Small manufacturers who feed presses, testers and assembly fixtures by hand want to hand that work to a machine that arrives complete. They need an enclosed Cartesian handling cell: a guarded cabin with a table for the user's own fixtures, a three-axis gantry above it, its controls and an operator panel. Operators load fixtures from the front; maintenance staff need access from the rear. Users bring their own gripper and its hose.

In their present machines, the cables that flex with the axes fail most often, and each failure stops a shift. The cell stands on a level indoor workshop floor.

| Need | Target or limit |
|---|---|
| Yearly volume | 40 cells |
| Work space (width × depth × height) | 820 × 685 × 400 mm |
| Payload | 4 kg |
| Speed | 2 m/s horizontal, 1.5 m/s vertical, reached within 0.4 s |
| Repeatability | 0.05 mm |
| Tool face | ISO 9409-1-31.5-4-M5 |
| Electrical cables that flex with the axes | no planned replacement |
| Table load | 1,000 N of fixtures, spread out |
| Table height | selectable from 1,000 to 1,200 mm, steps of 50 mm or less |
| Loading opening | at least 900 mm wide |
| Floor space, doors shut, panel included | at most 1.75 × 1.75 m |
| Height over everything | at most 2.75 m |
| Mass | at most 700 kg |
| Supply | 400 V three-phase, 2.5 kW; air at 5 bar |
| Power failure | the load must not drop |
| Access while running | none for a person standing on the floor |

---

**What the speeds ask of the motors**

Full speed within 0.4 s means 5 m/s² horizontally and 3.75 m/s² vertically. I estimate the bridge at 18 kg, the carriage at 4 kg and the vertical slide at 6 kg. With 4 kg of payload the forces are:

- Y (front to back): 32 × 5 = 160 N
- X (left to right): 14 × 5 = 70 N
- Z (vertical): 10 × (9.81 + 3.75) = 136 N

One motor size serves all three: 750 W, 2.4 N·m, 3,000 rpm, behind a 3:1 gear. At 85 % efficiency it gives 6.1 N·m. A 28-tooth AT5 pulley (radius 22.3 mm) turns that into 275 N, a 22.5 mm pinion into 272 N. At 2 m/s and 140 mm per turn the motor runs at 2,571 rpm.

**Where the motors sit**

| Option | Worked at the limits | Verdict |
|---|---|---|
| X and Z motors ride on the gantry | each motor with bevel gearbox weighs 5.8 kg; Y moves 44 kg instead of 32, and power and encoder leads flex | loses |
| Fixed motors, one belt looped round bridge and frame | 4 × 1,085 + 2 × 1,050 = 6,440 mm of belt, 2.8 times a single Y belt, with stretch to match | loses |
| Fixed motors, torque carried by sliding splines | short belts, no travelling motor | chosen |

A ball spline runs along each side. The right one turns a nut on the bridge that carries the X pulley. The left one turns a nut with a mitre gear; its mate drives a third spline under the bridge, whose nut on the carriage turns the Z pinion.

The splines are 16 mm. A plain 16 mm bar on the side splines' 1,072 mm span whirls at about 1,700 rpm and is asked for 857. A 12 mm bar would whirl near 1,270 rpm but twist three times as much.

A ball screw of 20 mm lead would need 4,500 rpm for 1.5 m/s, so Z gets a rack and pinion.

**Keeping the bridge square**

A belt on one side only would pull 594 mm off centre: 275 × 0.594 = 163 N·m of racking. Instead, one cross shaft drives a belt in each side beam. The motor's pulley is clamped to it 53 mm off the middle, so the two arms twist nearly alike: at 3.06 N·m each, the belts differ by about 0.03 mm.

The 15 mm shaft runs in five 6002 bearings. Each Y belt pulls between two of them, one in the drive plate and one in the side beam. The shaft is parted under a split coupling. The bridge is squared there, and a new stage belt, 2.7 mm thick, passes the 12 mm gap.

**Guides on a welded frame**

A weldment cannot hold a guide's gauge. The side beams therefore float 2 mm each way in the uprights' holes, and the bridge sets their distance before their screws are tightened. Rail seats and drive seats share one milled plane on each beam.

- Y: two size 20 rails, 1,000 mm, four blocks.
- X: two size 15 rails, 1,020 mm, on a 50 × 74 mm closed beam. Its plain walls give 7.7 × 10⁵ mm⁴, so 14 kg at mid-span sinks it about 0.075 mm.
- Z: one size 15 rail, two blocks 62 mm apart. With the slide down, 5 m/s² sideways loads the lower block with about 380 N, against 11.4 kN rated.

**A table that moves behind fixed glass**

The side panes stand on sills fixed to the uprights, so the table can move without them. Rows of M6 holes at 40 mm pitch give tops from 950 to 1,310 mm. At the two lowest settings the upstands stand on top of the table and close the slot under the sills; the inner corner covers hang 80 mm lower.

If one bearer took all 1,000 N at mid-span (1,240 mm), it would see about 60 MPa at its tapped hole. The door glass is 10 mm thick and weighs 55 kg; its two hinges carry 40 kg each.

**Making forty a year**

| Pieces | Material | Process, and what it asks |
|---|---|---|
| Uprights, rails | mild steel S235 | sawn tube, drilled in jigs, welded; 6.35 mm upright walls take M6 threads |
| Tabs, caps, straps | mild steel S235 | laser cut, flat |
| Side beams, bridge beam, slide | aluminium 6063-T6 | extruded with screw ports; 0.5 mm stock is milled off at the seats |
| Drive, end and carriage plates, housings | aluminium 6061-T6 | milled from plate, seats bored and masked when anodised |
| Table plate | aluminium 6061-T6 | laser cut, drilled |
| Guard sheets | polycarbonate | sawn, drilled; 7 mm holes for M5 screws let them grow with warmth |
| Guard feet and corners | aluminium 6063-T6 | sawn from 30 × 30 × 4 mm angle, drilled |
| Post covers, cabinet | steel DC01 | laser cut, folded |
| Carriage cheeks, panel case | aluminium 5052-H32 | laser cut, folded |
| Cross shaft, extension | steel C45 | bright bar, ground to one diameter |
| Pane clamps, shims | stainless steel 304 | laser cut |
| Mitre gear cover | PETG | printed on its end wall |

Motors, gearboxes, splines, rails, belts, gears, rack, glass, hinges, locks and control devices are bought. One output board, which switches the valves, door locks and lamp, is our own.

**Leads, air and stopping**

Motor leads come with plugs fitted, so they leave the cabinet through a split entry and lie in lidded ducts. The cables of the locks, door switches, lamp and panel run through the frame tubes. Air reaches an outlet on the front top rail; a bore in the slide takes it from the slide's cap to the tool face. A valve that dumps the air without power would open the grip, so the air unit's vent valve feeds the line while its coil is off, and the gripper valve stays as it was last switched. A knob on the air unit, reached through the rear door, vents the line by hand.

Door locks, door switches and the stop button report on two channels to a safety controller. It stops the axes and closes the brakes before it removes torque.

A full-speed hit brings ½ × 32 × 2² = 64 J in Y and ½ × 14 × 2² = 28 J in X. The rotating parts add up to 20 J: 16 J in the motor's rotor, its 1.1 kg counted as a cylinder of 28 mm radius at 2,571 rpm, and some 4 J in the rest. The motor's peak push adds 824 N × 12 mm = 10 J. Two buffers would take 94 / 2 = 47 J each in Y, and a single one 58 J in X, against a regular rating of 30 J and an emergency rating of 41 J. Each end therefore has four buffers in Y, at 24 J each, and two in X, at 29 J each. With the carriage at one end of the bridge, two thirds of a Y hit may land on one side: 31 J each, within the emergency rating. So is the single Z buffer, at 11 + 11 + 10 + 1 = 33 J for speed, rotating parts, push and weight.

**Building and servicing it**

1. Weld and coat the frame; fit the rear band and loose side beams.
2. Fit the rear drive in two halves, then the coupling.
3. Lift in the bridge with its carriage and slide, run it end to end, tighten the beams.
4. Fit the X pulley and roller; push the side splines in from the front; fit and tension the belts.
5. Square the bridge and tighten the coupling; fit the front band.
6. Fit ducts, cabinet, table, cables, doors, covers, panes, guard and panel. The covers' screws are reached through the open sides, so the panes follow them.

Each return roller's tension screw stops on a matched sleeve, so belt tension repeats after service.

**Check against the brief**

The model does not yet have an air store that keeps the grip when the compressor stops with the mains.

| Target | Verdict |
|---|---|
| Yearly volume | not shown: assembly hours and the smallest lots of the extrusions must be worked out for 40 cells |
| Work space | met: 820 × 685 × 400 mm, with 3 mm overrun before the buffers |
| Payload, speed, 0.4 s | to be tested; rated forces exceed the needs worked out above, even with 50 N more in Y and X and 37 N in Z to speed up the rotating parts: 210, 120 and 173 N |
| Repeatability 0.05 mm | to be tested; gear play alone is 0.03 mm in Y, 0.02 mm in X and 0.055 mm in Z, where the slide's weight holds it to one side. The guides' play and the drives' give must be added up first |
| Tool face | met: four M5 on a 31.5 mm circle, a 20 mm locating bore and a 5 mm pin |
| Flexing cables | met: no electrical cable moves with an axis |
| Table load | met: the load puts about 60 MPa into a bearer, even if one carries it all, and S235 yields at 235 MPa |
| Table height | met: 950 to 1,310 mm in steps of 40 |
| Loading opening | met: 1,027 mm with the door open |
| Floor space | met: 1,545 × 1,584 mm with the panel at its widest |
| Height | met: 2,520 mm at the guard |
| Mass | to be weighed: 571 kg estimated; adding up the pieces gives nearer 635 kg |
| Supply | to be tested: 3 × 750 + 24 × 5.5 = 2,382 W before losses at full rating, but the moves, rotating parts included, ask only (210 × 2 + 120 × 2 + 173 × 1.5) / 0.85 + 132 = 1,214 W before motor and amplifier losses. The air unit is a 5 bar one; the flow at the tool face is to be measured |
| Power failure | not met yet for the grip if the compressor stops with the mains: a non-return valve keeps the air in the tube, but how long that grips depends on what the user's gripper leaks, and before release an air store must be sized for it. While the air line keeps its 5 bar the grip holds, as no valve moves without power. To be tested: the Z brake must hold 10 × 9.81 × 0.0225 / 3 = 0.74 N·m |
| Access | met over the top by the reaching distances of ISO 13857, and a risk assessment must confirm it before release: over the bare frame, at 2,210 mm, a tall person could reach the belts and the slide, which rises to 2,455 mm. Clear sheets all round raise the edge to 2,210 + 310 = 2,520 mm. For a high risk, an edge of 2,500 mm asks for 100 mm to whatever moves at the slide's height and for none to the belts below 2,200 mm; the slide stays 149 mm away even with its buffers squeezed. Not shown from below: the sides are open under the sills, and an arm may pass up behind the inner corner covers. Panels must close the sides, or the reach must be worked out |

Trade-offs, some of them still open:

- **Spline twist.** Picking up 4 kg at the far corner sinks the tool about 0.07 mm (0.88 N·m over some 1,840 mm of spline). The same load at the same place repeats it; a change of load does not, and 0.07 mm is more than the 0.05 mm asked. The buyer must still say whether that limit covers changing loads; if so, the controller must correct Z for them, or the splines must be thicker.
- **Short Z guide.** The tip hangs 694 mm below blocks 62 mm apart, so any play there grows elevenfold: less than 0.005 mm uses up the whole 0.05 mm. The blocks must be ordered with preload, which the model doesn't specify yet, or sit further apart.
- **High table.** The blank tool tip reaches down to 1,260 mm. At the 1,270 and 1,310 mm settings, which are entered at the panel, the controller must therefore end Z's travel at −175 and −135 mm instead of −195 mm, 10 mm above the table; this function is still to be written.
- **Table edge.** The plate is soft at the middle of its front edge; heavy fixtures belong over the bearers.

design.py (build123d, millimetres) builds the pieces and their assembly, and ends with product, the parts list, where each made piece names the folder of its shop programs. Its other words: bodies: what moves as one, the first standing still; joins: how the copies of a body hold; joints: a tree, each at 0 in the pose drawn; stops: copies that meet at the end of a range; couples: gears, screws, belts and cables; cables: drawn only; order: each copy with the way it comes from, and how far; show: about six seconds of the product at work; carries: the load of its use; yearly: how many are made in a year; spec: the ratings, loads, sizes and flows of such a product; drives: what moves each axis; tools: tool points with their payload. Part 1 of 5:

FILE: design.py
"""Enclosed Cartesian handling cell: 820 x 685 x 400 of travel, 4 kg, three fixed servo motors.

Y: motor, planetary gearhead, short belt, cross shaft, a belt in each side beam.
X: motor, bevel gearbox, ball spline along the right side, belt along the bridge.
Z: motor, bevel gearbox, ball spline along the left side, mitre gears, ball spline under the bridge, pinion and rack.
"""
import math
from collections import defaultdict, namedtuple
from contextlib import contextmanager

from build123d import *


X, Y, Z = Vector(1, 0, 0), Vector(0, 1, 0), Vector(0, 0, 1)
BOTH = (1, -1)
CORNERS = [(-1, -1), (1, -1), (1, 1), (-1, 1)]  # front left, front right, rear right, rear left
STANDING = (Align.CENTER, Align.CENTER, Align.MIN)

# Metric screws
PITCH = {3: 0.5, 4: 0.7, 5: 0.8, 6: 1, 8: 1.25, 10: 1.5, 14: 1, 20: 2.5}
CORE = {3: 2.5, 4: 3.3, 5: 4.2, 6: 5, 8: 6.8, 10: 8.5, 14: 13, 20: 17.5}
CLEAR = {3: 3.4, 4: 4.5, 5: 5.5, 6: 6.6, 8: 9}
HEAD = {3: 5.5, 4: 7, 5: 8.5, 6: 10, 8: 13}
COUNTERBORE = {4: 7.5, 5: 9, 6: 11, 8: 14}
SOCKET = {3: 2.5, 4: 3, 5: 4, 6: 5, 8: 6}
SMALL_SOCKET = {3: 2, 4: 2.5, 5: 3, 6: 4, 8: 5}
BUTTON = {3: 5.7, 4: 7.6, 5: 9.5, 6: 10.5}
NUT = {4: (7, 3.2), 6: (10, 5.2), 20: (30, 18)}  # across flats, height
WASHER, HEAVY_WASHER = (18, 6.4, 1.6), (21, 8.4, 4)  # ISO 7093 M6; DIN 7349 M8
SMALL_WASHER, THRUST_WASHER = (10, 5.3, 1), (37, 21, 3)  # ISO 7089 M5 and M20
TOOTHED_WASHER = {5: (10, 5.3, 0.6), 6: (11, 6.4, 0.7)}  # DIN 6798 A, pressed flat
DOWEL, DOWEL_L, DOWEL_SEAT = 5, 12, 7  # ISO 2338
PRESS, PIN_PRESS, SLIP = 0.02, 0.03, 0.04  # interference of a bearing (N7), and of a dowel or bush; play of a pilot

# Frame
HALF, TOP, UNDER = 655, 2210, 88  # half the width over the covers; top and underside of the frame
FRAME = 641  # outer faces of the tubes
UPRIGHT, UPRIGHT_WALL, TUBE_R = 63.5, 6.35, 6
UP_IN, UP_MID = FRAME - UPRIGHT, FRAME - UPRIGHT / 2
TUBE_H, TOP_W, BOTTOM_W = 101.6, 101.6, 88.9
TUBE_WALL = 4
SILL_Z, LINTEL_Z = UNDER + TUBE_H, TOP - TUBE_H  # the opening between bottom and top rails
EYE_AT, FOOT_AT, LAMP_AT, HOSE_HOLE_Y = (522, 593), (540, 592), (-590, -597), 585
SLEEVE_D, SLEEVE_HOLE, SLEEVE_BORE, SLEEVE_THREAD = 31.75, 32, 21, 36
EDGE_BREAK = 0.3  # on the cut edges of tubes and sheets that a hand meets
TAB_T, STRAP_T = 4.76, 6.35  # caps, pads and small plates; tapped tabs and straps
DUCT_D, DUCT_AT = 25, 619  # grommeted cable holes between the tubes
DUCT_LOW, DUCT_TOP = 120, 2160
AIR_ENTRY, PANEL_EXIT, AIR_OUTLET_X = 500, 1600, -60  # where the air tube and the panel's cables pass the frame
GUARD_AT, GUARD_H, GUARD_T, GUARD_HOLE = 635, 310, 5, 7  # clear sheets on top of the frame, against reaching over it
GUARD_ANGLE, GUARD_ANGLE_T, GUARD_SCREW = (30, 30), 4, 18
GUARD_FOOT_X, GUARD_FOOT_L, GUARD_CORNER_L, GUARD_CORNER_SPAN = 300, 60, 290, 220
GUARD_SCREW_X = [a * GUARD_FOOT_X + b * GUARD_SCREW for a in BOTH for b in BOTH]

# Covers
SHEET, BEND_R = 1.52, 1.6
COVER_X, COVER_Y, COVER_RETURN, COVER_R = 524, 536, 13.5, 3  # where the red covers end
BOSS_L = HALF - SHEET - FRAME
COVER_SCREW_X, COVER_SCREW_Z = 624, (310, 1200, 2080)
COLUMN_POST = 45
COLUMN_Y, COLUMN_Z, COLUMN_ENDS = UP_IN - COLUMN_POST - SHEET, (1030.5, 1826), (631, 610)
COLUMN_SCREW_X, COLUMN_SCREW_Z = 592, (1346, 1558)
BAND_Y, BAND_T, BAND_H, BAND_Z = 606, 12.7, 88.9, 1909.5
BAND_SCREW_X, BAND_SCREW_Z = 552, 25
TRUNK_W, TRUNK_H, TRUNK_WALL, TRUNK_SCREW = 60, 20, 1.5, 12  # lay-in ducts for the plugged motor cables
TRUNK_FLOAT = 3  # each way in the slots of a duct's floor
RISER_Y, RISER_Z, BAND_DUCT_X, BAND_DUCT_GAP = 580, (560, 1700), (-415, 215), (-300, -100)

# Doors and panes
GLASS, DOOR_GLASS, GLASS_IN, FILM = 6, 10, 643, 0.25
PAD_T, GLASS_HOLE, GLASS_BUSH = GLASS_IN - FRAME, 12, (10, 6.4)  # pads and bushes keep metal off the glass
HINGE_X, HINGE_Y, HINGE_Z, HINGE_H = 517, 660, (385, 1797), 96
DOOR_W, DOOR_Z, DOOR_AJAR, DOOR_SWING = 1032, (92, 2208), 28, 120
DOOR_EDGE = HINGE_X - DOOR_W / 2  # places on a door count from its hinge axis
DOOR_IN = HINGE_Y - GLASS_IN
DOOR_OUT = DOOR_IN - DOOR_GLASS
LEAF_END, LEAF_SCREW, STRAP_SCREW = 67, (41, 28), (32, 30)
HANDLE_AT, HANDLE_SPAN = (945, 1132), 132
SCREEN_LOW, SCREEN_HIGH = 1042, 1848  # the clear window lies between them
LOCK_AT, LOCK_H, LOCK_SPAN, ARMATURE_T = (445, 613), 60, (60, 22), 8
TARGET_U, TARGET_Z, TARGET_SPAN = HINGE_X + LOCK_AT[0], (SILL_Z + LOCK_H / 2, LINTEL_Z - LOCK_H / 2), 40  # each armature meets the middle of its lock
SENSOR_AT, SENSOR, SENSOR_SPAN, TAG = (500, 622), (30, 26, 20), 20, (30, 16, 5)  # a coded switch at each door's other free corner
TAG_Z, BUMPER_Z = (LINTEL_Z - SENSOR[2] / 2, SILL_Z + SENSOR[2] / 2), (TOP - TUBE_H / 2, UNDER + TUBE_H / 2)
PANE_HALF, PANE_SCREEN_TOP, PANE_CLAMP, PANE_SPAN = 533, 2052, (503, 1799), 56
PANE_TOP = LINTEL_Z  # clear glass shuts the slot above the side beams
SILL, SILL_TOP, SILL_GROOVE, GLAZING_T = (12.7, 19.05), 1030, 8, 1
SILL_SCREW_Y, SILL_SCREW_DROP = (510, 524), 13.5  # the sills hang on the uprights, clear of the table

# Table
TABLE_Z, TABLE_T, TABLE_X, TABLE_Y = 1030, 9.53, 638, 625
TABLE_STEP, TABLE_STEPS = 40, range(-3, 8)  # rows of holes for tops from 950 to 1310
BEARER_W, BEARER_H, BEARER_X, BEARER_Y, BEARER_END = 15.875, 50.8, 510, 300, 630
BRACKET_L, BRACKET_H, BRACKET_Y, BRACKET_DROP = 76, 82.55, 620, 30
BRACKET_Z = TABLE_Z - TABLE_T - BEARER_H
TABLE_SCREW_Y = (-460, 0, 460)
UPSTAND, UPSTAND_T, UPSTAND_SCREW = (76.2, 19.05), 3, 11
UPSTAND_X, UPSTAND_HALF, TAB_NOTCH_Y = TABLE_X - 12, COLUMN_Y - 4, 498  # the upstands pass inside the sills' tabs and reach the column covers
COLUMN_DROP = 2 * TABLE_STEP  # at the two lowest settings the column covers hang so much lower, and shut the table's corners

X_RANGE, Y_RANGE, Z_RANGE = (-410, 410), (-450, 235), (-195, 205)
OVERRUN, BUFFER_H, BUFFER_BASE, BUFFER_STROKE = 3, 26, 4, 12  # nothing else meets before a buffer has used its stroke
STRIKE_D, STRIKE_T = 30, 6
BUFFER_ROOM = OVERRUN + BUFFER_H
MOTOR_NM, MOTOR_PEAK_NM, GEAR_RATIO, EFFICIENCY = 2.4, 7.2, 3, 0.85

# Belts: AT5, 25 wide, on pulleys of 28 teeth
BELT_PITCH, BELT_W, PULLEY_TEETH = 5, 25, 28
LEAD = BELT_PITCH * PULLEY_TEETH
PULLEY_R = LEAD / (2 * math.pi)
BELT_LAND, BELT_TOOTH, BELT_BACK = 0.6, 1.2, 0.9  # inside and outside the pitch line
PULLEY_L, PULLEY_RIM, PULLEY_BOSS = 30, 1.5, 1.5
HUB_D, HUB_L, HUB_SLIT, HUB_SCREW_AT = 36, 14, 1, (12, 8)  # slit clamp hubs, 30 N m
CLAMP_L, CLAMP_W, CLAMP_H, CLAMP_REACH = 140, 37, 12, 24  # 14 teeth for each end; reach: from its seat to the belt's middle
CLAMP_SCREWS, CLAMP_MOUNT, CLAMP_LAND = (-56, -18, 18, 56), 40, 11
CLAMP_TOP = BELT_BACK - 0.15  # the plate squeezes the belt
CLAMP_MID = BELT_LAND + CLAMP_H / 2
IDLER_EDGE, IDLER_PLAY, IDLER_COLLAR, TENSION_SLEEVE, TENSION_SLEEVE_D = 29, 4, 8.5, 6.95, 11
ROLLER_BORE, COLLAR_D, CLIP_GROOVE = 24, 22, (11.5, 1.1)  # the groove is for DIN 471, 12 x 1

# Bought guides and bearings
Guide = namedtuple("Guide", "width rail_h screw sink height gap block_w block_l steel_l along across deep")
GUIDE_15 = Guide(15, 15, 4, 5.3, 28, 4.3, 34, 61.4, 39.4, 26, 26, 5)
GUIDE_20 = Guide(20, 17.5, 5, 8.5, 30, 4.6, 44, 77.5, 50.5, 36, 32, 6)
GUIDE_PITCH = 60
Bearing = namedtuple("Bearing", "bore split outside width")
B6001, B6002, B6004 = Bearing(12, 17.1, 28, 8), Bearing(15, 20.4, 32, 9), Bearing(20, 27, 42, 12)
SPLINE_D, JOURNAL_D = 16, 12
NUT_D, NUT_FACE, NUT_PILOT, NUT_CIRCLE, NUT_FLANGE_CIRCLE, NUT_FLANGE_T = 48, 16, 24, 30, 56, 6  # rotary spline nut
MOTOR_SQ, MOTOR_PILOT, MOTOR_CIRCLE, MOTOR_SHAFT, MOTOR_FLANGE, MOTOR_L = 80, 70, 90, 19, 8, 160
SOCKET_AT, PLUG_RISE, PLUG_L = (14, -110), 13, 36
BEVEL_SQ, BEVEL_NECK, BEVEL_HOLES, GEAR_PILOT = 70, 82, 52, 40
PLANETARY_SQ, PLANETARY_L, PLANETARY_PILOT, PLANETARY_CIRCLE, GEARHEAD_SHAFT = 70, 90, 60, 80, 16
COUPLING_D, COUPLING_L, COUPLING_SLIT, COUPLING_HOLES = 34, 50, 1, (28, 24)

# Fixed part of the gantry
BELT_Z = 1955  # middle of the Y belts; the X spline lies above it, the Z spline as far below
SPLINE_RISE = 90
SKIM = 0.5  # stock on the extrusions, milled off for each seat and shoulder
BEAM_X, BEAM_W, BEAM_Z = 600, 38, (-90, 97)
BEAM_PORTS, BEAM_FACE, SHIM_T = [(16, 85), (16, 37), (16, -78)], 10, 0.91
BELT_CHANNEL, CHANNEL_WALL = 14, B6002.width + 2  # the wall behind the belt carries the cross shaft's outer bearing
BEAM_FLOAT = 2  # each way in the uprights' holes: the bridge sets the beams' gauge before their screws are tightened
BEAM_HALF = UP_IN - SHIM_T
Y_RAIL_Z, Y_RAIL_L = 2020, 1000
CORNER_T, CORNER_RELIEF, MOTOR_PLATE_T = 17.5, 5, 12.5  # drive and return plates hang on the beams, clear of the uprights
CORNER_X = UP_IN - CORNER_T
SPACER_D, SPACER_BORE, SPACER_SPIGOT, SPACER_L = 19.05, 8.4, (12, 3), BEAM_X - UP_IN
SPACERS = [(y, z) for z in (-48, 48) for y in (518, 562)]
SPLINE_X = CORNER_X - BEVEL_SQ / 2
SHAFT_Y, GEARBOX_Y, RETURN_Y = 550, 565, -535
STAGE, STAGE_PLAY, STAGE_GAP, COUPLING_X, SHAFT_GAP = 95, 1.5, 2, 95, 12
JACK, JACK_L, JACK_AT, JACK_SPAN = 15.875, 38, (-14, 44), 24
Y_BELT_X = UP_IN + PULLEY_BOSS + PULLEY_L / 2
STAGE_X = MOTOR_PLATE_T + STAGE_GAP + PULLEY_BOSS + PULLEY_L / 2
SPLINE_L, SPLINE_REAR = 1140, GEARBOX_Y + 30
SPLINE_FRONT = SPLINE_REAR - SPLINE_L
TAIL_T, TAIL_SCREW, TAIL_REACH = 14, 20, 20

# Bridge
PLATE_T = 12
END_OUT = BEAM_X - GUIDE_20.height
END_IN = END_OUT - PLATE_T
END_Y, Y_BLOCKS, Y_CLAMP, Y_BUFFER_DROP = (-15, 232), (15, 200), 60, 29  # a Y buffer lies so far above and below the belts' middle
SLIDE_Y = 88  # rear face of the Z slide
CARRIAGE_Y = SLIDE_Y + GUIDE_15.height
BRIDGE_Y, BRIDGE_Z = CARRIAGE_Y + PLATE_T + GUIDE_15.height, 1950
BRIDGE_D, BRIDGE_H, BRIDGE_FACE, BRIDGE_FLOOR = 50, 74, 7, 6
BRIDGE_PORTS = [(y, s * 30) for y in (11, 44) for s in BOTH]
BRIDGE_PINS, HANGER_SEAT = [(8, 0), (44, 0)], 455
X_RAIL_Z, X_RAIL_L, X_BLOCK = 20, 1020, 50
X_SPLINE_Z, Z_SPLINE_Z = BELT_Z + SPLINE_RISE, BELT_Z - SPLINE_RISE
X_BELT_Y = CARRIAGE_Y + PLATE_T + CLAMP_REACH
X_SEAT_Y = X_BELT_Y + PULLEY_L / 2 + NUT_FACE
X_IDLER_Y = X_BELT_Y + PULLEY_L / 2 + PULLEY_BOSS
HOUSING_T, HOUSING_BASE, HOUSING_REACH, HOUSING_HALF, HOUSING_SCREW, HOUSING_PIN = 24, END_IN - SPLINE_X, 31, 37, 29, 18
SUPPORT_T, SUPPORT_REACH, PULLEY_NECK = 16, 25, 5  # the X pulley's outer bearing
SUPPORT_Y = X_BELT_Y - PULLEY_L / 2 - PULLEY_NECK
IDLER_FOOT, IDLER_SCREWS = 14, (50, 58)

# Z drive
MODULE, PINION_TEETH, BACKLASH = 1.5, 30, 0.02  # play of each ground pair, as set
PINION_R = MODULE * PINION_TEETH / 2
RACK_W, RACK_H, RACK_GAPS, RACK_SCREWS, RACK_SCREW_Y = 15, 20, range(-52, 55), range(-220, 231, 90), 8
LIP_X, LIP_H = 23, 14
RACK_X = LIP_X - RACK_W / 2
CROSS_Y = SLIDE_Y + RACK_H - MODULE + PINION_R
PINION_SEAT = LIP_X + NUT_FACE
MITRE_MODULE, MITRE_TEETH, MITRE_FACE, MITRE_BACK, MITRE_HUB, MITRE_WEB = 2, 30, 10, 40, 37, 22
MITRE_BOX, MITRE_WALL, MITRE_BOX_SCREW = 36, 1.8, 30
Z_SEAT_Y = CROSS_Y - MITRE_BACK - NUT_FACE
CROSS_L, CROSS_FROM = 1000, MITRE_HUB + HUB_L + PULLEY_BOSS + B6002.width - SPLINE_X
HANGER_T, HANGER_X, HANGER_SCREWS = 12, (CROSS_FROM - B6002.width, CROSS_FROM + CROSS_L), (22.5, 33)

# Carriage and slide
CARRIAGE_HALF, CARRIAGE_NECK, CARRIAGE_Z = 82, 73, (1903, 2080)
BUFFER_POST = END_IN - X_RANGE[1] - CARRIAGE_HALF - STRIKE_T - BUFFER_ROOM
CHEEK_POST, CHEEK_IN, CHEEK_LOW, CHEEK_SCREW_X, CHEEK_SCREW_Z = 70, 33, 1912, 68, (1950, 2062)
Z_RAIL_X, Z_RAIL_L, Z_RAIL_MID, Z_BLOCKS = -11, 580, 1951, (1923, 1985)
LUG_T, LUG_SCREW_Z, LUG_PIN_Z, MESH_SHIM = 24, (1912, 1962), (1926, 1948), 0.46
Z_BUFFER_AT, BUFFER_BAR, BUFFER_SPAN = (-48, 94, 1930), (41.275, 53.975), 17
STOP_L, STOP_H, STOP_FOOT, STOP_FACE, STOP_SPAN = 44, 30.5, 12, 22, 28
STOP_REACH = BUFFER_BAR[1] / 2 + BUFFER_ROOM + STOP_L / 2
STOP_Z = (Z_BUFFER_AT[2] - Z_RANGE[0] + STOP_REACH, Z_BUFFER_AT[2] - Z_RANGE[1] - STOP_REACH)
SLIDE_W, SLIDE_Z, SLIDE_REAR, SLIDE_FRONT, SLIDE_RIB = 60, (1519, 2242), 6, 5, 9
SLIDE_RIB_Y = (-10, -30, -53)
SLIDE_PORTS = [(s * 25.5, y) for s in BOTH for y in SLIDE_RIB_Y]
AIR_WAY, AIR_D, CAP_PORT_Z, HOLDER_PORT_Z = (0, -53), 4, -19, 33.5  # air runs from the cap to the tool in a bore of the slide
CORD, CORD_ROOM, PORT_RING, PILOT_RING = 1.5, 1.15, 7, 17  # O-rings
CAP_T, CAP_DROP, CAP_OVER, CAP_SCREW_Z, FACE_SCREW_X, SOLE_T = 8, 38, 20, (-8, -29), 17, 6.35
TOOL_Y, HOLDER_W, HOLDER_H, HOLDER_SCREW_Z = -19, 44, 52, (24, 43)
TOOL_CIRCLE, TOOL_PILOT, TOOL_PILOT_L = 31.5, 20, 4  # ISO 9409-1-31.5-4-M5
ADAPTER_D, ADAPTER_L, STUB_L = 42, 29, 35

# Operator panel
PIVOT, PANEL_Z, PANEL_TURN, PANEL_SWING = 753, 1609, 12, 80
PANEL_RANGE = [45 - PANEL_TURN + s * PANEL_SWING for s in (-1, 1)]
PANEL_W, PANEL_H, PANEL_FRONT, PANEL_REAR, PANEL_T, PANEL_R, PANEL_RIM = 246, 288, -50, 23, 1.9, 4, 6
ARM_W, ARM_H, ARM_Z = 50, 38, (1789, 1443)  # the arms' faces toward the panel
ARM_REACH, TONGUE_REACH = (PIVOT - HALF) * math.sqrt(2), (PIVOT - FRAME) * math.sqrt(2)
TONGUE_T, TONGUE_W, TONGUE_FROM, ARM_SCREW, ARM_DUCT = 9.53, 36, 88, (110, 12.5), 25
BUSH_D, BUSH_BORE, BUSH_L, BUSH_FLANGE, WAVE_H = 23, 20, 10, 1.5, 1.2
SPIGOT_L, STOP_PIN, STOP_PIN_R, STOP_PIN_SEAT = 19, 6, 19, 10
DISC_SPRING, DISC_FREE, DISC_FITTED = (40, 20.4, 1), 2.3, 1.35  # DIN 2093 C 40
BRAKE_ROOM, BRAKE_FLOOR, FRICTION_RING = 42, 14, (48, 20.5, BUSH_FLANGE)  # in the lower arm
DISC_SEAT = BRAKE_FLOOR + BUSH_FLANGE + THRUST_WASHER[2]
NECK_D, NECK_CIRCLE, NECK_BORE = 49, 33, 14
NECK_L = (ARM_Z[0] - PANEL_Z - PANEL_H / 2 - BUSH_FLANGE - WAVE_H, PANEL_Z - PANEL_H / 2 - ARM_Z[1] - BUSH_FLANGE)
CASE_SCREW_Y, BACK_SCREW_X = (-32, 6), 95
DISPLAY_Z, DISPLAY, DISPLAY_BODY, DISPLAY_HOLES, SCREEN = 19, (212, 150), (186, 124), (200, 138), (158, 94)
STOP_AT, KEY_AT, BUTTON_HOLE, LEGEND_T = (-64, -98), (42, -98), 22.3, 0.5

# Control cabinet
CABINET_X, CABINET_Y, CABINET_W, CABINET_H, CABINET_D = 20, 285, 1000, 600, 332
RUNNER_W, RUNNER_T, RUNNER_X, RUNNER_Y = 50.8, 12.7, 400, (310, 635)
RUNNER_BOX_Y = (400, 520)
CABINET_Z = SILL_Z + RUNNER_T
CABINET_LEFT, CABINET_RIGHT = CABINET_X - CABINET_W / 2, CABINET_X + CABINET_W / 2
LIP, SIDE_LIP, GASKET_W, GASKET_T, LID_GAP = 32, 50, 20, 3, 2
LID, LID_RIM, LID_HOLES_AT, LID_STUD_X, LID_STUD_HOLE = (948, 590), 16, (461, 279), 230, 12
LID_HANDLE_AT, LID_HANDLE_SPAN = (300, 120), 90
STAY_Z, STAY_H, STAY_T, STAY_SCREW = 263, 38, 3, (596, 553)
MOUNT_T, MOUNT_SIZE, MOUNT_HOLES = 6.35, (880, 520), (850, 490)
MOUNT_Y, MOUNT_Z = CABINET_Y + SHEET + BOSS_L + MOUNT_T, CABINET_Z + CABINET_H / 2
DIN_Z, DIN_L, DIN_H, DIN_SCREWS, LOW_ROW = 680, 840, 7.5, (-410, 0, 410), 420  # EN 60715 rail, 35 x 7.5
Device = namedtuple("Device", "w h deep places")
CLIPPED = {  # on the rail
    "Circuit breaker": Device(54, 85, 70, [-350]), "Contactor": Device(45, 70, 80, [-270, -215]),
    "Power supply": Device(60, 124, 117, [-120]), "Safety controller": Device(45, 100, 114, [-35]),
    "Terminal row": Device(100, 55, 45, [85]), "Path controller": Device(130, 110, 90, [235]),
    "Input module": Device(25, 100, 70, [315, 341]), "Output module": Device(25, 100, 70, [367, 393])}
SCREWED = {  # on the mounting plate
    "Mains filter": Device(50, 190, 85, [-380]), "Servo amplifier": Device(60, 190, 180, [-280, -190, -100]),
    "Braking resistor": Device(60, 190, 32, [0])}
EAR, EAR_T = 10, 3
BOARD_X, BOARD, BOARD_HOLES, BOARD_T, BOARD_POST = 300, (120, 80), (110, 70), 1.6, 10
BOARD_TERMINAL_Y, BOARD_SUPPLY_X, BOARD_INPUT_X, BOARD_RELAY_X = 32, 40, -8, -2
BOARD_OUTPUT_X = [BOARD_RELAY_X + 14 * k for k in (-3, -2, -1, 1, 2, 3)]
ENTRY_X, ENTRY_Y, ENTRY_D, GLAND_L, GLAND_NUT = (200, 280), 585, 32, 18, (41, 6)  # M32 glands through the floor into the rear rail
FAN_AT, FAN_HOLES, SWITCH_AT, SWITCH_HOLES, INLET_AT, INLET_HOLES = (535, 285), 105, (530, 700), 48, (490, 580), 56  # left side
SPLIT_AT, SPLIT_CUT, SPLIT_HOLES, SPLIT_PITCH, SPLIT_T = (580, 450), (36, 112), (32, 130), 13, 17  # the cut-out of a 24-pole connector passes the plugs
EARTH_BAR, EARTH_BAR_AT, EARTH_WAYS = (100, 10, 12), (-355, 285), (-27, -9, 9, 27)
FRAME_EARTH_AT, SHELL_EARTH_AT, LID_EARTH_X = (CABINET_X - RUNNER_X, 460), (-330, 460), -260
AIR_AT, AIR_SPAN, VALVE_AT, VALVE, VALVE_SPAN, VENT_AT = (360, 400), 80, (400, AIR_ENTRY), (70, 30, 42), 56, (380, 700)

# ---------------------------------------------------------------- features

# A hole from `at` along `along`. thread: tapped length; head: counterbore (d, depth); sink: mouth of a 90 degree cone; fit: reamed or bored.
Bore = namedtuple("Bore", "at along d depth through thread head sink fit", defaults=(True, 0, None, 0, False))


def plain(at, along, d, depth, through=True):
    return Bore(Vector(at), along, d, depth, through)


def clear(at, along, m, depth, sunk=0):
    return Bore(Vector(at), along, CLEAR[m], depth, head=(COUNTERBORE[m], sunk) if sunk else None)


def countersunk(at, along, m, depth):
    return Bore(Vector(at), along, CLEAR[m], depth, sink=2.24 * m)


def tapped(at, along, m, depth, through=True):
    return Bore(Vector(at), along, m, depth if through else depth + 3 * PITCH[m], through, thread=depth)


def seat(at, along, d, depth, through=False):
    return Bore(Vector(at), along, d, depth, through, sink=d + 1, fit=True)


def bearing_seat(at, along, bearing, thickness):
    return [plain(at, along, bearing.outside - 4, thickness), seat(at, along, bearing.outside - PRESS, bearing.width)]


def pin_seat(at, along):
    return seat(at, along, DOWEL - PIN_PRESS, DOWEL_SEAT)


def pin_hole(at, along, depth=DOWEL_SEAT, through=False):
    return seat(at, along, DOWEL + SLIP / 2, depth, through)


def at(origin, z=Z, x=None):
    if x is None:
        x = Y if abs(z.X) > 0.9 else X
    return Location(Plane(origin, x_dir=x, z_dir=z))


def point(place, local):
    return Plane(place).from_local_coords(local)


def moved(place, hole):
    return hole._replace(at=point(place, hole.at), along=point(place, hole.along) - place.position)


def grid(w, h, centre=(0, 0)):
    return [(centre[0] + a * w / 2, centre[1] + b * h / 2) for a, b in CORNERS]


def polar(r, degrees):
    return r * math.cos(math.radians(degrees)), r * math.sin(math.radians(degrees))


def bolt_circle(d):
    return [polar(d / 2, 45 + 90 * k) for k in range(4)]


def rail_holes(length):
    count = int((length - 14) // GUIDE_PITCH) + 1
    return [(k - (count - 1) / 2) * GUIDE_PITCH for k in range(count)]


def block(x0, x1, y0, y1, z0, z1, mode=Mode.ADD):
    with Locations(((x0 + x1) / 2, (y0 + y1) / 2, (z0 + z1) / 2)):
        Box(abs(x1 - x0), abs(y1 - y0), abs(z1 - z0), mode=mode)


def mill_off(seats):
    for bounds in seats:
        block(*bounds, Mode.SUBTRACT)


def rod(d, length, start=(0, 0, 0), along=Z, mode=Mode.ADD):
    with Locations(at(start, along)):
        Cylinder(d / 2, length, align=STANDING, mode=mode)


def drill(holes):
    for hole in holes:
        rod(hole.d, hole.thread or hole.depth, hole.at, hole.along, Mode.SUBTRACT)
        if hole.thread and not hole.through:
            rod(CORE[hole.d], hole.depth, hole.at, hole.along, Mode.SUBTRACT)
        if hole.head:
            rod(*hole.head, hole.at, hole.along, Mode.SUBTRACT)
        if hole.sink:
            with Locations(at(hole.at, hole.along)):
                Cone(hole.sink / 2, hole.d / 2 - 0.2, (hole.sink - hole.d) / 2 + 0.2, align=STANDING, mode=Mode.SUBTRACT)


def slab(plane, corners, thickness, radius=0, mode=Mode.ADD):
    with BuildSketch(plane) as outline:
        with BuildLine():
            Polyline(*corners, close=True)
        make_face()
        if radius:
            fillet(outline.vertices(), radius)
    extrude(outline.sketch, amount=thickness, dir=plane.z_dir, mode=mode)


def turned(profile, axis=Axis.Z, mode=Mode.ADD):
    """Revolves (radius, length) points about a main axis."""
    across = Y if axis == Axis.X else X
    with BuildSketch(Plane((0, 0, 0), x_dir=across, z_dir=across.cross(axis.direction))) as half:
        with BuildLine():
            Polyline(*profile, close=True)
        make_face()
    revolve(half.sketch, axis, mode=mode)


def folded(plane, outside, length, t=SHEET, r=BEND_R):
    """Sheet folded at right angles. `outside` runs anticlockwise along its outer face."""
    points = [Vector(p) for p in outside]
    inward = [Z.cross((b - a).normalized()) * t for a, b in zip(points, points[1:])]
    inside = [p + a + b for p, a, b in zip(points, [Vector(), *inward], [*inward, Vector()])]
    with BuildSketch(plane) as section:
        with BuildLine():
            FilletPolyline(*points, radius=r + t)
            FilletPolyline(*inside, radius=r)
            Line(points[0], inside[0])
            Line(points[-1], inside[-1])
        make_face()
    extrude(section.sketch, amount=length, dir=plane.z_dir)


def cut_edges(sheet):
    """The outline of a folded sheet, on both of its faces."""
    def across(edge):
        return abs(edge.length - SHEET) < 1e-3

    rim = [face for face in sheet.faces().filter_by(GeomType.PLANE) if any(map(across, face.edges()))]
    return [edge for face in rim for edge in face.edges() if not across(edge)]


def tube(plane, w, h, wall, length, r=TUBE_R):
    with BuildSketch(plane) as section:
        RectangleRounded(w, h, r)
        if r > wall:
            RectangleRounded(w - 2 * wall, h - 2 * wall, r - wall, mode=Mode.SUBTRACT)
        else:
            Rectangle(w - 2 * wall, h - 2 * wall, mode=Mode.SUBTRACT)
    extrude(section.sketch, amount=length / 2, both=True)


def slot(plane, length, width, depth, mode=Mode.SUBTRACT):
    with BuildSketch(plane) as outline:
        SlotOverall(length, width)
    extrude(outline.sketch, amount=depth, mode=mode)


def involute_flank(module, teeth, thin, heights=(-1.25, -0.85, 0, 1)):
    """(radius, half angle of the tooth) from root to tip, at 20 degrees."""
    pitch_r = module * teeth / 2
    base_r = pitch_r * math.cos(math.radians(20))

    def unrolled(r):
        angle = math.acos(min(base_r / r, 1))
        return math.tan(angle) - angle

    half = (math.pi * module / 2 - thin) / (2 * pitch_r) + unrolled(pitch_r)
    return [(r, math.degrees(half - unrolled(r))) for r in (pitch_r + k * module for k in heights)]


# ---------------------------------------------------------------- welded frame

UP_Z = (TOP + UNDER) / 2
RISER_SCREW_Z = (RISER_Z[0] + 40, sum(RISER_Z) / 2, RISER_Z[1] - 40)


def upright_faces(sx, sy):
    def side(y, z):  # the face toward the next post across the door
        return (-sx * UPRIGHT / 2, sy * (y - UP_MID), z - UP_Z), X * sx

    def inner(x, z):  # the face toward the next post along the side
        return (sx * (x - UP_MID), -sy * UPRIGHT / 2, z - UP_Z), Y * sy

    def outer(x, z):
        return (sx * (x - UP_MID), sy * UPRIGHT / 2, z - UP_Z), Y * -sy

    return side, inner, outer


def upright_ducts(sx, sy):
    side, inner, outer = upright_faces(sx, sy)
    across, along, out = {(-1, -1): ([DUCT_TOP], [DUCT_LOW, DUCT_TOP], []), (1, -1): ([DUCT_LOW, DUCT_TOP], [DUCT_LOW], [PANEL_EXIT]),
                          (1, 1): ([DUCT_LOW], [DUCT_LOW], []), (-1, 1): ([DUCT_LOW, DUCT_TOP], [DUCT_LOW, AIR_ENTRY, DUCT_TOP], [])}[sx, sy]
    places = [side(DUCT_AT, z) for z in across] + [inner(UP_MID, z) for z in along] + [outer(UP_MID, z) for z in out]
    return [plain(*place, DUCT_D, UPRIGHT_WALL) for place in places]


def upright_holes(sx, sy):
    (side, inner, outer), wall = upright_faces(sx, sy), UPRIGHT_WALL
    holes = [clear(*face(COVER_SCREW_X, z), 6, wall) for face in (inner, outer) for z in COVER_SCREW_Z]
    for x, z in BEAM_PORTS:  # the screws and their washers pass the outer wall and bear on the flat of the inner one
        holes += [plain(*inner(BEAM_X + x, BELT_Z + z), 8 + 2 * BEAM_FLOAT, wall), plain(*outer(BEAM_X + x, BELT_Z + z), HEAVY_WASHER[0] + 2, wall)]
    holes += [tapped(*side(BRACKET_Y, BRACKET_Z - BRACKET_DROP + k * TABLE_STEP), 6, wall) for k in TABLE_STEPS]
    holes += [tapped(*inner(COLUMN_SCREW_X, z - drop), 5, wall) for z in COLUMN_SCREW_Z for drop in (0, COLUMN_DROP)]
    if (sx, sy) == (-1, 1):
        holes += [tapped(*side(RISER_Y + TRUNK_SCREW, z), 5, wall) for z in RISER_SCREW_Z]
    if (sx, sy) == (1, 1):
        holes.append(tapped(*inner(STAY_SCREW[0], STAY_Z), 6, wall))
    return holes + upright_ducts(sx, sy)


def make_upright(sx, sy):
    with BuildPart() as upright:
        tube(Plane.XY, UPRIGHT, UPRIGHT, UPRIGHT_WALL, TOP - UNDER)
        chamfer(upright.edges().filter_by(Plane.XY), EDGE_BREAK)
        drill(upright_holes(sx, sy))
    return upright.part


LAMP_SCREWS = [polar(31, s * 40) for s in BOTH]


def cross_rail_holes(top, sy):
    middle = sy * (FRAME - (TOP_W if top else BOTTOM_W) / 2)

    def above(x, y):
        return (x, y - middle, TUBE_H / 2), -Z

    def below(x, y):
        return (x, y - middle, -TUBE_H / 2), Z

    x, y = EYE_AT if top else FOOT_AT
    holes = [plain(*face(s * x, sy * y), SLEEVE_HOLE, TUBE_WALL) for face in (above, below) for s in BOTH]
    if top:
        holes += [tapped(*above(x, sy * (GUARD_AT - GUARD_SCREW)), 4, TUBE_WALL) for x in GUARD_SCREW_X]
    face = below if top else above
    if top == (sy > 0):  # the front door locks at its foot, the rear door at its head
        x, y = -sy * LOCK_AT[0], sy * LOCK_AT[1]
        return holes + [plain(*face(x, y), 12, TUBE_WALL), *(tapped(*face(*p), 4, TUBE_WALL) for p in grid(*LOCK_SPAN, (x, y)))]
    x, y = -sy * SENSOR_AT[0], sy * SENSOR_AT[1]
    holes += [plain(*face(x, y), 9, TUBE_WALL), *(tapped(*face(x + s * SENSOR_SPAN / 2, y), 4, TUBE_WALL) for s in BOTH)]
    if top:  # a way and two threads for the user's hose guide, the air outlet beside it, and the lamp's screws
        holes += [plain(*face(0, -HOSE_HOLE_Y), SLEEVE_HOLE, TUBE_WALL)._replace(sink=SLEEVE_HOLE + 1) for face in (above, below)]
        holes += [tapped(*above(s * 28, -HOSE_HOLE_Y), 4, TUBE_WALL) for s in BOTH]
        holes += [tapped(*above(LAMP_AT[0] + x, LAMP_AT[1] + y), 4, TUBE_WALL) for x, y in LAMP_SCREWS]
        return holes + [tapped((AIR_OUTLET_X, TOP_W / 2, DUCT_TOP - TOP + TUBE_H / 2), -Y, 14, TUBE_WALL)]
    return holes + [plain(*above(x, ENTRY_Y), ENTRY_D + 3, TUBE_WALL) for x in ENTRY_X]


def make_cross_rail(top, sy):
    with BuildPart() as rail:
        tube(Plane.YZ, TOP_W if top else BOTTOM_W, TUBE_H, TUBE_WALL, 2 * UP_IN)
        drill(cross_rail_holes(top, sy))
    return rail.part


def make_side_rail(width):
    notch = width - UPRIGHT  # room for the ends of the cross rails
    with BuildPart() as rail:
        tube(Plane.YZ, width, TUBE_H, TUBE_WALL, 2 * UP_IN)
        for s in BOTH:
            block(s * (UP_IN - notch), s * UP_IN, width / 2 - notch, width / 2, -TUBE_H, TUBE_H, Mode.SUBTRACT)
        if width == TOP_W:  # threads for the guard's feet
            drill([tapped((x, FRAME - TOP_W / 2 - GUARD_AT + GUARD_SCREW, TUBE_H / 2), -Z, 4, TUBE_WALL) for x in GUARD_SCREW_X])
    return rail.part


def make_threaded_sleeve():
    r = SLEEVE_D / 2
    with BuildPart() as sleeve:
        turned([(10, 0), (r - 1, 0), (r, 1), (r, TUBE_H - 1), (r - 1, TUBE_H), (SLEEVE_BORE / 2, TUBE_H), (SLEEVE_BORE / 2, SLEEVE_THREAD), (10, SLEEVE_THREAD)])
    return sleeve.part


def make_corner_cap():
    gap, leg = BOSS_L - 0.3, FRAME - COVER_Y - 3
    with BuildPart() as cap:
        slab(Plane.XY, [(0, 0), (0, -leg), (gap, gap - leg), (gap, gap - 1.5), (gap - 1.5, gap), (gap - leg, gap), (-leg, 0)], TAB_T)
    return cap.part


BAND_PAD_HOLES = [clear((UP_IN - BAND_SCREW_X, s * BAND_SCREW_Z, 0), Z, 6, TAB_T) for s in BOTH]
PANE_TAB_HOLES = [tapped((UP_IN - PANE_CLAMP[0], s * PANE_SPAN / 2, 0), Z, 5, STRAP_T) for s in BOTH]
SILL_TAB_HOLES = [countersunk((UP_IN - y, 0, 0), Z, 5, STRAP_T) for y in SILL_SCREW_Y]
STRAP_ROOT = 625
STRAP_HOLES = [tapped((STRAP_ROOT - HINGE_X - STRAP_SCREW[0], s * STRAP_SCREW[1], 0), Z, 5, STRAP_T) for s in BOTH]


def make_tab(length, height, t, holes):
    with BuildPart() as tab:
        block(0, length, -height / 2, height / 2, 0, t)
        fillet(tab.edges().filter_by(Axis.Z).group_by(Axis.X)[-1], 4)
        drill(holes)
    return tab.part


def make_band_pad():
    return make_tab(42, 80, TAB_T, BAND_PAD_HOLES)


def make_pane_tab():
    return make_tab(98, HINGE_H, STRAP_T, PANE_TAB_HOLES)


def make_sill_tab():
    return make_tab(76, 30, STRAP_T, SILL_TAB_HOLES)


def make_hinge_strap():
    return make_tab(97, HINGE_H, STRAP_T, STRAP_HOLES)


TONGUE_HOLES = [tapped((ARM_SCREW[0], s * ARM_SCREW[1], 0), Z, 5, TONGUE_T) for s in BOTH]


def make_arm_tongue():  # its fork is welded round the upright's corner
    w, tip = TONGUE_W / 2, TONGUE_REACH + TONGUE_W / 2 - 2
    with BuildPart() as tongue:
        slab(Plane.XY, [(TONGUE_FROM, -w), (tip, -w), (tip, 2 - w), (TONGUE_REACH, 0), (tip, w - 2), (tip, w), (TONGUE_FROM, w)], TONGUE_T)
        fillet(tongue.edges().filter_by(Axis.Z).group_by(Axis.X)[0], 6)
        slot(Plane((TONGUE_REACH, 0, 0)), 26, 10, TONGUE_T)  # way for the panel's cable
        drill(TONGUE_HOLES)
    return tongue.part


def make_lifting_eye():  # DIN 580 M20
    with BuildPart() as eye:
        turned([(0, -30), (8.5, -30), (10, -28.5), (10, 0), (20, 0), (20, 6), (5, 14), (0, 14)])
        with Locations(at((0, 0, 36.5), Y)):
            Torus(28, 8)
    return eye.part


def make_foot_disc():
    with BuildPart() as disc:
        turned([(0, 0), (54, 0), (60, 12), (60, 17), (22, 32), (18, 38), (0, 38)])
    return disc.part


def make_foot_stem():
    with BuildPart() as stem:
        turned([(0, 38), (10, 38), (10, 238.5), (8.5, 240), (0, 240)])
        slab(Plane.XY.offset(38), [polar(13.8, 60 * k) for k in range(6)], 9)
    return stem.part


# ---------------------------------------------------------------- covers


def anticlockwise(points, hand):
    """The points of a right-hand corner, or their mirror image."""
    return [(hand * x, y) for x, y in points][::hand]


def make_post_cover(hand, hinges=False, arms=False, deburred=True):
    """Red cover, about its outer corner."""
    front, side = COVER_X - HALF, COVER_Y - HALF
    with BuildPart() as cover:
        folded(Plane.XY, anticlockwise([(-COVER_RETURN, side), (0, side), (0, 0), (front, 0), (front, -COVER_RETURN)], hand), TOP - UNDER, r=COVER_R)
        for z in HINGE_Z if hinges else ():
            block(hand * front, hand * (front + 6), -20, 0, z - UNDER - HINGE_H / 2 - 2, z - UNDER + HINGE_H / 2 + 2, Mode.SUBTRACT)
        for z, s in zip(ARM_Z, BOTH) if arms else ():
            block(-hand * 28, 0, -28, 0, z - UNDER - s * 0.5, z - UNDER + s * 33, Mode.SUBTRACT)
        if deburred:
            chamfer(cut_edges(cover), EDGE_BREAK)
    return cover.part


def make_column_cover(hand):
    """Inner cover of a corner above the table, about its inner corner. The table's bracket passes behind it."""
    with BuildPart() as cover:
        folded(Plane.XY, anticlockwise([(0, COLUMN_ENDS[1] - COLUMN_Y), (0, 0), (COLUMN_ENDS[0] - COVER_X, 0)], hand), COLUMN_Z[1] - COLUMN_Z[0])
        drill([clear((hand * (COLUMN_SCREW_X - COVER_X), 0, z - COLUMN_Z[0]), Y, 5, SHEET) for z in COLUMN_SCREW_Z])
    return cover.part


MOTOR_PLATE_SCREW_Z = (-20, -55)
MOTOR_PLATE_SCREWS = [countersunk((MOTOR_PLATE_T / 2, BAND_T, BELT_Z + z - BAND_Z), -Y, 6, BAND_T) for z in MOTOR_PLATE_SCREW_Z]
BAND_DUCT_SCREW_X = (BAND_DUCT_X[0] + 40, sum(BAND_DUCT_X) / 2, BAND_DUCT_X[1] - 40)


def band_holes(rear):
    holes = [tapped((x, BAND_T, z), -Y, 6, BAND_T) for x, z in grid(2 * BAND_SCREW_X, 2 * BAND_SCREW_Z)]
    return holes + (MOTOR_PLATE_SCREWS + [tapped((x, BAND_T, TRUNK_SCREW), -Y, 5, 8, False) for x in BAND_DUCT_SCREW_X]) * rear


def make_band(rear):
    with BuildPart() as band:
        block(6 - UP_IN, UP_IN - 6, 0, BAND_T, -BAND_H / 2, BAND_H / 2)
        drill(band_holes(rear))
    return band.part


def duct_holes(places):
    return [clear((x, -TRUNK_SCREW, TRUNK_WALL), -Z, 5, TRUNK_WALL) for x in places]


def make_duct(ends, screws, gap=None):
    """The middle screw places it; the outer two sit in slots."""
    first, middle, last = duct_holes(screws)
    w, h, t = TRUNK_W / 2 - 2, TRUNK_H - TRUNK_WALL, TRUNK_WALL
    half = [(w, 0), (w, h - 2), (w + 0.5, h - 2), (w + 0.5, h), (w - t, h), (w - t, t)]
    with BuildPart() as duct:
        slab(Plane.YZ.offset(ends[0]), half + [(-y, z) for y, z in half[::-1]], ends[1] - ends[0])
        if gap:  # the wall is broken out where cables leave
            block(*gap, -TRUNK_W, 0, t, TRUNK_H, Mode.SUBTRACT)
        drill([middle])
        for hole in (first, last):
            slot(Plane(hole.at, x_dir=X, z_dir=hole.along), hole.d + 2 * TRUNK_FLOAT, hole.d, t)
    return duct.part


def make_duct_lid(ends):
    w, h, t = TRUNK_W / 2, TRUNK_H - TRUNK_WALL, TRUNK_WALL
    half = [(w - t, h), (w - t, h - 2), (w - 2, h - 2), (w - t, h - 4), (w, h - 4), (w, TRUNK_H)]
    with BuildPart() as lid:
        slab(Plane.YZ.offset(ends[0]), half + [(-y, z) for y, z in half[::-1]], ends[1] - ends[0])
    return lid.part


GUARD_FOOT_SCREWS = [clear((s * GUARD_SCREW, GUARD_SCREW, GUARD_ANGLE_T), -Z, 4, GUARD_ANGLE_T) for s in BOTH]
GUARD_FOOT_HOLES = GUARD_FOOT_SCREWS + [tapped((s * GUARD_SCREW, 0, GUARD_SCREW), Y, 5, GUARD_ANGLE_T) for s in BOTH]
GUARD_CORNER_HOLES = [tapped((s * GUARD_CORNER_SPAN / 2, GUARD_SCREW, 0), Z, 5, GUARD_ANGLE_T) for s in BOTH]
GUARD_CORNER_HOLES += [tapped((s * GUARD_CORNER_SPAN / 2, 0, GUARD_SCREW), Y, 5, GUARD_ANGLE_T) for s in BOTH]
GUARD_SHEET_FEET = [plain((x, -GUARD_T, GUARD_SCREW), Y, GUARD_HOLE, GUARD_T) for x in GUARD_SCREW_X]
GUARD_SHEET_ENDS = [plain((x, -GUARD_T, z), Y, GUARD_HOLE, GUARD_T) for x, z in grid(2 * (GUARD_AT - GUARD_SCREW), GUARD_CORNER_SPAN, (0, GUARD_H / 2))]


def make_guard_sheet():
    """Clear, so that the lamp shows through. One end covers the next sheet's edge, so that all four are alike."""
    with BuildPart() as sheet:
        block(-GUARD_AT - GUARD_T, GUARD_AT - 1, -GUARD_T, 0, 0, GUARD_H)
        drill(GUARD_SHEET_FEET + GUARD_SHEET_ENDS)
    return sheet.part


def make_guard_foot():
    return make_angle(GUARD_ANGLE, GUARD_ANGLE_T, GUARD_FOOT_L, GUARD_FOOT_HOLES)


def make_guard_corner():
    return make_angle(GUARD_ANGLE, GUARD_ANGLE_T, GUARD_CORNER_L, GUARD_CORNER_HOLES)


# ---------------------------------------------------------------- doors and panes
# Door parts lie about the hinge axis, x along the shut door, y into the cell.

LEAF_HOLES = [countersunk((LEAF_SCREW[0], DOOR_OUT - 4, s * LEAF_SCREW[1]), Y, 5, 4) for s in BOTH]
STRAP_FACE = HINGE_Y - FRAME - STRAP_T
FRAME_LEAF_HOLES = [countersunk((-STRAP_SCREW[0], STRAP_FACE - 4, s * STRAP_SCREW[1]), Y, 5, 4) for s in BOTH]


def door_glass_holes(target_z):
    places = [(LEAF_SCREW[0], z + s * LEAF_SCREW[1]) for z in HINGE_Z for s in BOTH]
    places += [(HANDLE_AT[0], HANDLE_AT[1] + s * HANDLE_SPAN / 2) for s in BOTH] + [(TARGET_U + s * TARGET_SPAN / 2, target_z) for s in BOTH]
    return [plain((x, DOOR_OUT, z), Y, GLASS_HOLE, DOOR_GLASS) for x, z in places]


def make_door_glass(target_z):
    with BuildPart() as glass:
        block(DOOR_EDGE, DOOR_EDGE + DOOR_W, DOOR_OUT, DOOR_IN, *DOOR_Z)
        drill(door_glass_holes(target_z))
    return glass.part


def make_screen(width, height):
    """Frosted sight screen, bonded to the glass."""
    with BuildPart() as screen:
        block(0, width, 0, height, 0, FILM)
    return screen.part


def make_upper_screen():
    return make_screen(DOOR_W, DOOR_Z[1] - SCREEN_HIGH)


def make_side_screen():
    return make_screen(2 * PANE_HALF, PANE_SCREEN_TOP - SCREEN_HIGH)


def make_lower_screen():
    hinge = HINGE_Z[0] - DOOR_Z[0]
    with BuildPart() as screen:
        block(0, DOOR_W, 0, SCREEN_LOW - DOOR_Z[0], 0, FILM)
        block(0, LEAF_END - DOOR_EDGE + 1, hinge - HINGE_H / 2 - 1, hinge + HINGE_H / 2 + 1, 0, FILM, Mode.SUBTRACT)
        drill([plain((TARGET_U + s * TARGET_SPAN / 2 - DOOR_EDGE, TARGET_Z[0] - DOOR_Z[0], 0), Z, 7, FILM) for s in BOTH])
    return screen.part


def make_hinge_frame_leaf():
    h = HINGE_H / 2
    with BuildPart() as leaf:
        block(-45, -7, STRAP_FACE - 4, STRAP_FACE, -h, h)
        slab(Plane.XY.offset(-h), [(-7, STRAP_FACE - 4), (-3, 2), (0, 2), (0, STRAP_FACE), (-7, STRAP_FACE)], h)
        rod(12, h, (0, 0, -h))
        rod(5.95, h)
        rod(9, 2.9, (0, 0, h), -Z)
        slab(Plane((0, 0, -h), x_dir=polar(1, -DOOR_SWING)), [(0, DOOR_OUT - 4), (0, -5), (16, -5), (16, DOOR_OUT - 4)], h)  # the lug that ends the swing
        drill(FRAME_LEAF_HOLES)
    return leaf.part


def make_hinge_door_leaf():
    h = HINGE_H / 2
    with BuildPart() as leaf:
        slab(Plane.XZ.offset(-DOOR_OUT), [(7, -h), (LEAF_END, -h), (LEAF_END, h), (7, h)], 4, 3)
        block(0, 12, DOOR_OUT - 4, DOOR_OUT - 0.5, 0, h)
        rod(12, h)
        rod(6, h, mode=Mode.SUBTRACT)
        rod(9.2, 3, (0, 0, h), -Z, Mode.SUBTRACT)
        drill(LEAF_HOLES)
    return leaf.part


BACKING_HOLES = [tapped((LEAF_SCREW[0], DOOR_IN, s * LEAF_SCREW[1]), Y, 5, 6) for s in BOTH]


def make_hinge_backing():
    with BuildPart() as backing:
        slab(Plane.XZ.offset(-DOOR_IN - 6), grid(52, HINGE_H, (LEAF_SCREW[0], 0)), 6, 3)
        drill(BACKING_HOLES)
    return backing.part


HANDLE_HOLES = [tapped((0, 0, s * HANDLE_SPAN / 2), -Y, 6, 12, False) for s in BOTH]


def make_handle():
    end = HANDLE_SPAN / 2
    with BuildPart() as handle:
        block(-12, 12, -45, 0, -end - 13, end + 13)
        fillet(handle.edges().filter_by(Axis.X).group_by(Axis.Y)[0], 22)
        slab(Plane.YZ.offset(-12), grid(60, 2 * end - 24), 24, 10, Mode.SUBTRACT)
        fillet([e for e in handle.edges() if abs(e.center().X) > 11 and e.center().Y < -1], 4)
        drill(HANDLE_HOLES)
    return handle.part


TARGET_PLATE_HOLES = [countersunk((s * TARGET_SPAN / 2, 0, TAB_T), -Z, 5, TAB_T) for s in BOTH]
ARMATURE_HOLES = [tapped((s * TARGET_SPAN / 2, 0, 0), Z, 5, ARMATURE_T) for s in BOTH]
ARMATURE_SIZE, PANE_CLAMP_SIZE = (76, LOCK_H - 4), (46, HINGE_H)
PANE_CLAMP_HOLES = [clear((0, s * PANE_SPAN / 2, TAB_T), -Z, 5, TAB_T) for s in BOTH]


def make_small_plate(w, h, t, holes):
    with BuildPart() as plate:
        slab(Plane.XY, grid(w, h), t, 4)
        drill(holes)
    return plate.part


def make_target_plate():
    return make_small_plate(*ARMATURE_SIZE, TAB_T, TARGET_PLATE_HOLES)


def make_lock_armature():
    return make_small_plate(*ARMATURE_SIZE, ARMATURE_T, ARMATURE_HOLES)


def make_armature_pad():
    return make_small_plate(*ARMATURE_SIZE, PAD_T, [clear(hole.at, Z, 5, PAD_T) for hole in ARMATURE_HOLES])


def make_pane_clamp():
    return make_small_plate(*PANE_CLAMP_SIZE, TAB_T, PANE_CLAMP_HOLES)


def make_pane_pad():
    return make_small_plate(*PANE_CLAMP_SIZE, PAD_T, PANE_CLAMP_HOLES)


LOCK_HOLES = [clear((x, y, LOCK_H), -Z, 4, LOCK_H, 15) for x, y in grid(*LOCK_SPAN)]


def make_door_lock():
    with BuildPart() as lock:
        Box(95, 2 * (GLASS_IN - PAD_T - ARMATURE_T - LOCK_AT[1]), LOCK_H, align=STANDING)
        chamfer(lock.edges().group_by(Axis.Z)[-1], 3)
        drill(LOCK_HOLES)
    return lock.part


SENSOR_HOLES = [clear((s * SENSOR_SPAN / 2, 0, SENSOR[2]), -Z, 4, SENSOR[2], 5) for s in BOTH]


def make_door_switch():
    with BuildPart() as switch:
        slab(Plane.XY, grid(*SENSOR[:2]), SENSOR[2], 2)
        drill(SENSOR_HOLES)
    return switch.part


def make_door_tag():
    return make_small_plate(*TAG, [])


def make_door_bumper():
    with BuildPart() as bumper:
        turned([(0, 0), (10, 0), (9, PAD_T), (0, PAD_T)])
    return bumper.part


PANE_FOOT = SILL_TOP - SILL_GROOVE + GLAZING_T
PANE_HOLES = [plain((0, y, z - PANE_FOOT), X, GLASS_HOLE, GLASS) for y, z in grid(2 * PANE_CLAMP[0], PANE_SPAN, (0, PANE_CLAMP[1]))]


def make_side_pane():
    with BuildPart() as pane:
        block(0, GLASS, -PANE_HALF, PANE_HALF, 0, PANE_TOP - PANE_FOOT)
        drill(PANE_HOLES)
    return pane.part


SILL_X = GLASS_IN + GLASS / 2
SILL_HOLES = [tapped((-SILL[0] / 2, s * y, -SILL_SCREW_DROP), X, 5, SILL[0]) for s in BOTH for y in SILL_SCREW_Y]
SILL_SEAT = (-GLASS / 2 - GLAZING_T, GLASS / 2 + GLAZING_T, -PANE_HALF, PANE_HALF, -SILL_GROOVE, 0)


def make_pane_sill():
    with BuildPart() as sill:
        block(-SILL[0] / 2, SILL[0] / 2, -PANE_HALF, PANE_HALF, -SILL[1], 0)
        mill_off([SILL_SEAT])
        drill(SILL_HOLES)
    return sill.part


def make_glazing_strip():
    with BuildPart() as strip:
        block(*SILL_SEAT)
        block(-GLASS / 2, GLASS / 2, -PANE_HALF, PANE_HALF, GLAZING_T - SILL_GROOVE, 0, Mode.SUBTRACT)
    return strip.part


# ---------------------------------------------------------------- table

TABLE_SCREWS = [(s * BEARER_X, y) for s in BOTH for y in TABLE_SCREW_Y] + [(0, s * BEARER_Y) for s in BOTH]
TABLE_HOLES = [countersunk((x, y, TABLE_T), -Z, 6, TABLE_T) for x, y in TABLE_SCREWS]

TABLE_EDGE_HOLES = [tapped((s * (UPSTAND_X - UPSTAND_SCREW), y, TABLE_T), -Z, 4, TABLE_T) for s in BOTH for y in TABLE_SCREW_Y]


def make_table_plate():
    """Its corners pass the column covers and the sills' tabs."""
    x, y = COVER_X - 4, UPSTAND_HALF
    notch = [(TABLE_X, TAB_NOTCH_Y), (UPSTAND_X, TAB_NOTCH_Y), (UPSTAND_X, y), (x, y), (x, TABLE_Y)]
    with BuildPart() as plate:
        slab(Plane.XY, [(sx * a, sy * b) for sx, sy in CORNERS for a, b in notch[::sx * sy]], TABLE_T, 5)
        drill(TABLE_HOLES + TABLE_EDGE_HOLES)
    return plate.part


def make_angle(legs, t, length, holes):
    with BuildPart() as angle:
        slab(Plane.YZ.offset(-length / 2), [(0, 0), (legs[0], 0), (legs[0], t), (t, t), (t, legs[1]), (0, legs[1])], length)
        drill(holes)
    return angle.part


UPSTAND_STOWED = [clear((x, UPSTAND[0] - UPSTAND_SCREW, UPSTAND_T), -Z, 4, UPSTAND_T) for x in TABLE_SCREW_Y]
UPSTAND_HOLES = UPSTAND_STOWED + [clear((x, 0, UPSTAND_SCREW), Y, 4, UPSTAND_T) for x in TABLE_SCREW_Y]


def make_table_upstand():
    """Stowed under the table's edge. At the two lowest settings it stands on top, and shuts the slot under the sill."""
    return make_angle(UPSTAND, UPSTAND_T, 2 * UPSTAND_HALF, UPSTAND_HOLES)


LONG_BEARER_SCREWS = [clear((s * BRACKET_Y, 0, BEARER_H / 2), -Z, 6, BEARER_H, 7) for s in BOTH]
LONG_BEARER_HOLES = LONG_BEARER_SCREWS + [tapped((x, 0, BEARER_H / 2), -Z, 6, 10, False) for x in TABLE_SCREW_Y]
CROSS_BEARER_HOLES = [tapped((0, 0, BEARER_H / 2), -Z, 6, 10, False)]
CROSS_BEARER_L = 2 * BEARER_X - BEARER_W


def make_bearer(length, holes):
    with BuildPart() as bearer:
        Box(length, BEARER_W, BEARER_H)
        drill(holes)
    return bearer.part


BRACKET_SCREWS = [clear((-BRACKET_L, 0, -BRACKET_DROP - k * TABLE_STEP), X, 6, BRACKET_L, 23) for k in range(2)]
BRACKET_HOLES = BRACKET_SCREWS + [tapped((BEARER_X - UP_IN, 0, 0), -Z, 6, 18, False)]


def make_table_bracket():
    with BuildPart() as bracket:
        block(-BRACKET_L, 0, -BEARER_W / 2, BEARER_W / 2, -BRACKET_H, 0)
        drill(BRACKET_HOLES)
    return bracket.part


# ---------------------------------------------------------------- fixed guides and drives

Y_SHOULDER, BEAM_BOSS = Y_RAIL_Z - BELT_Z - GUIDE_20.width / 2, 16
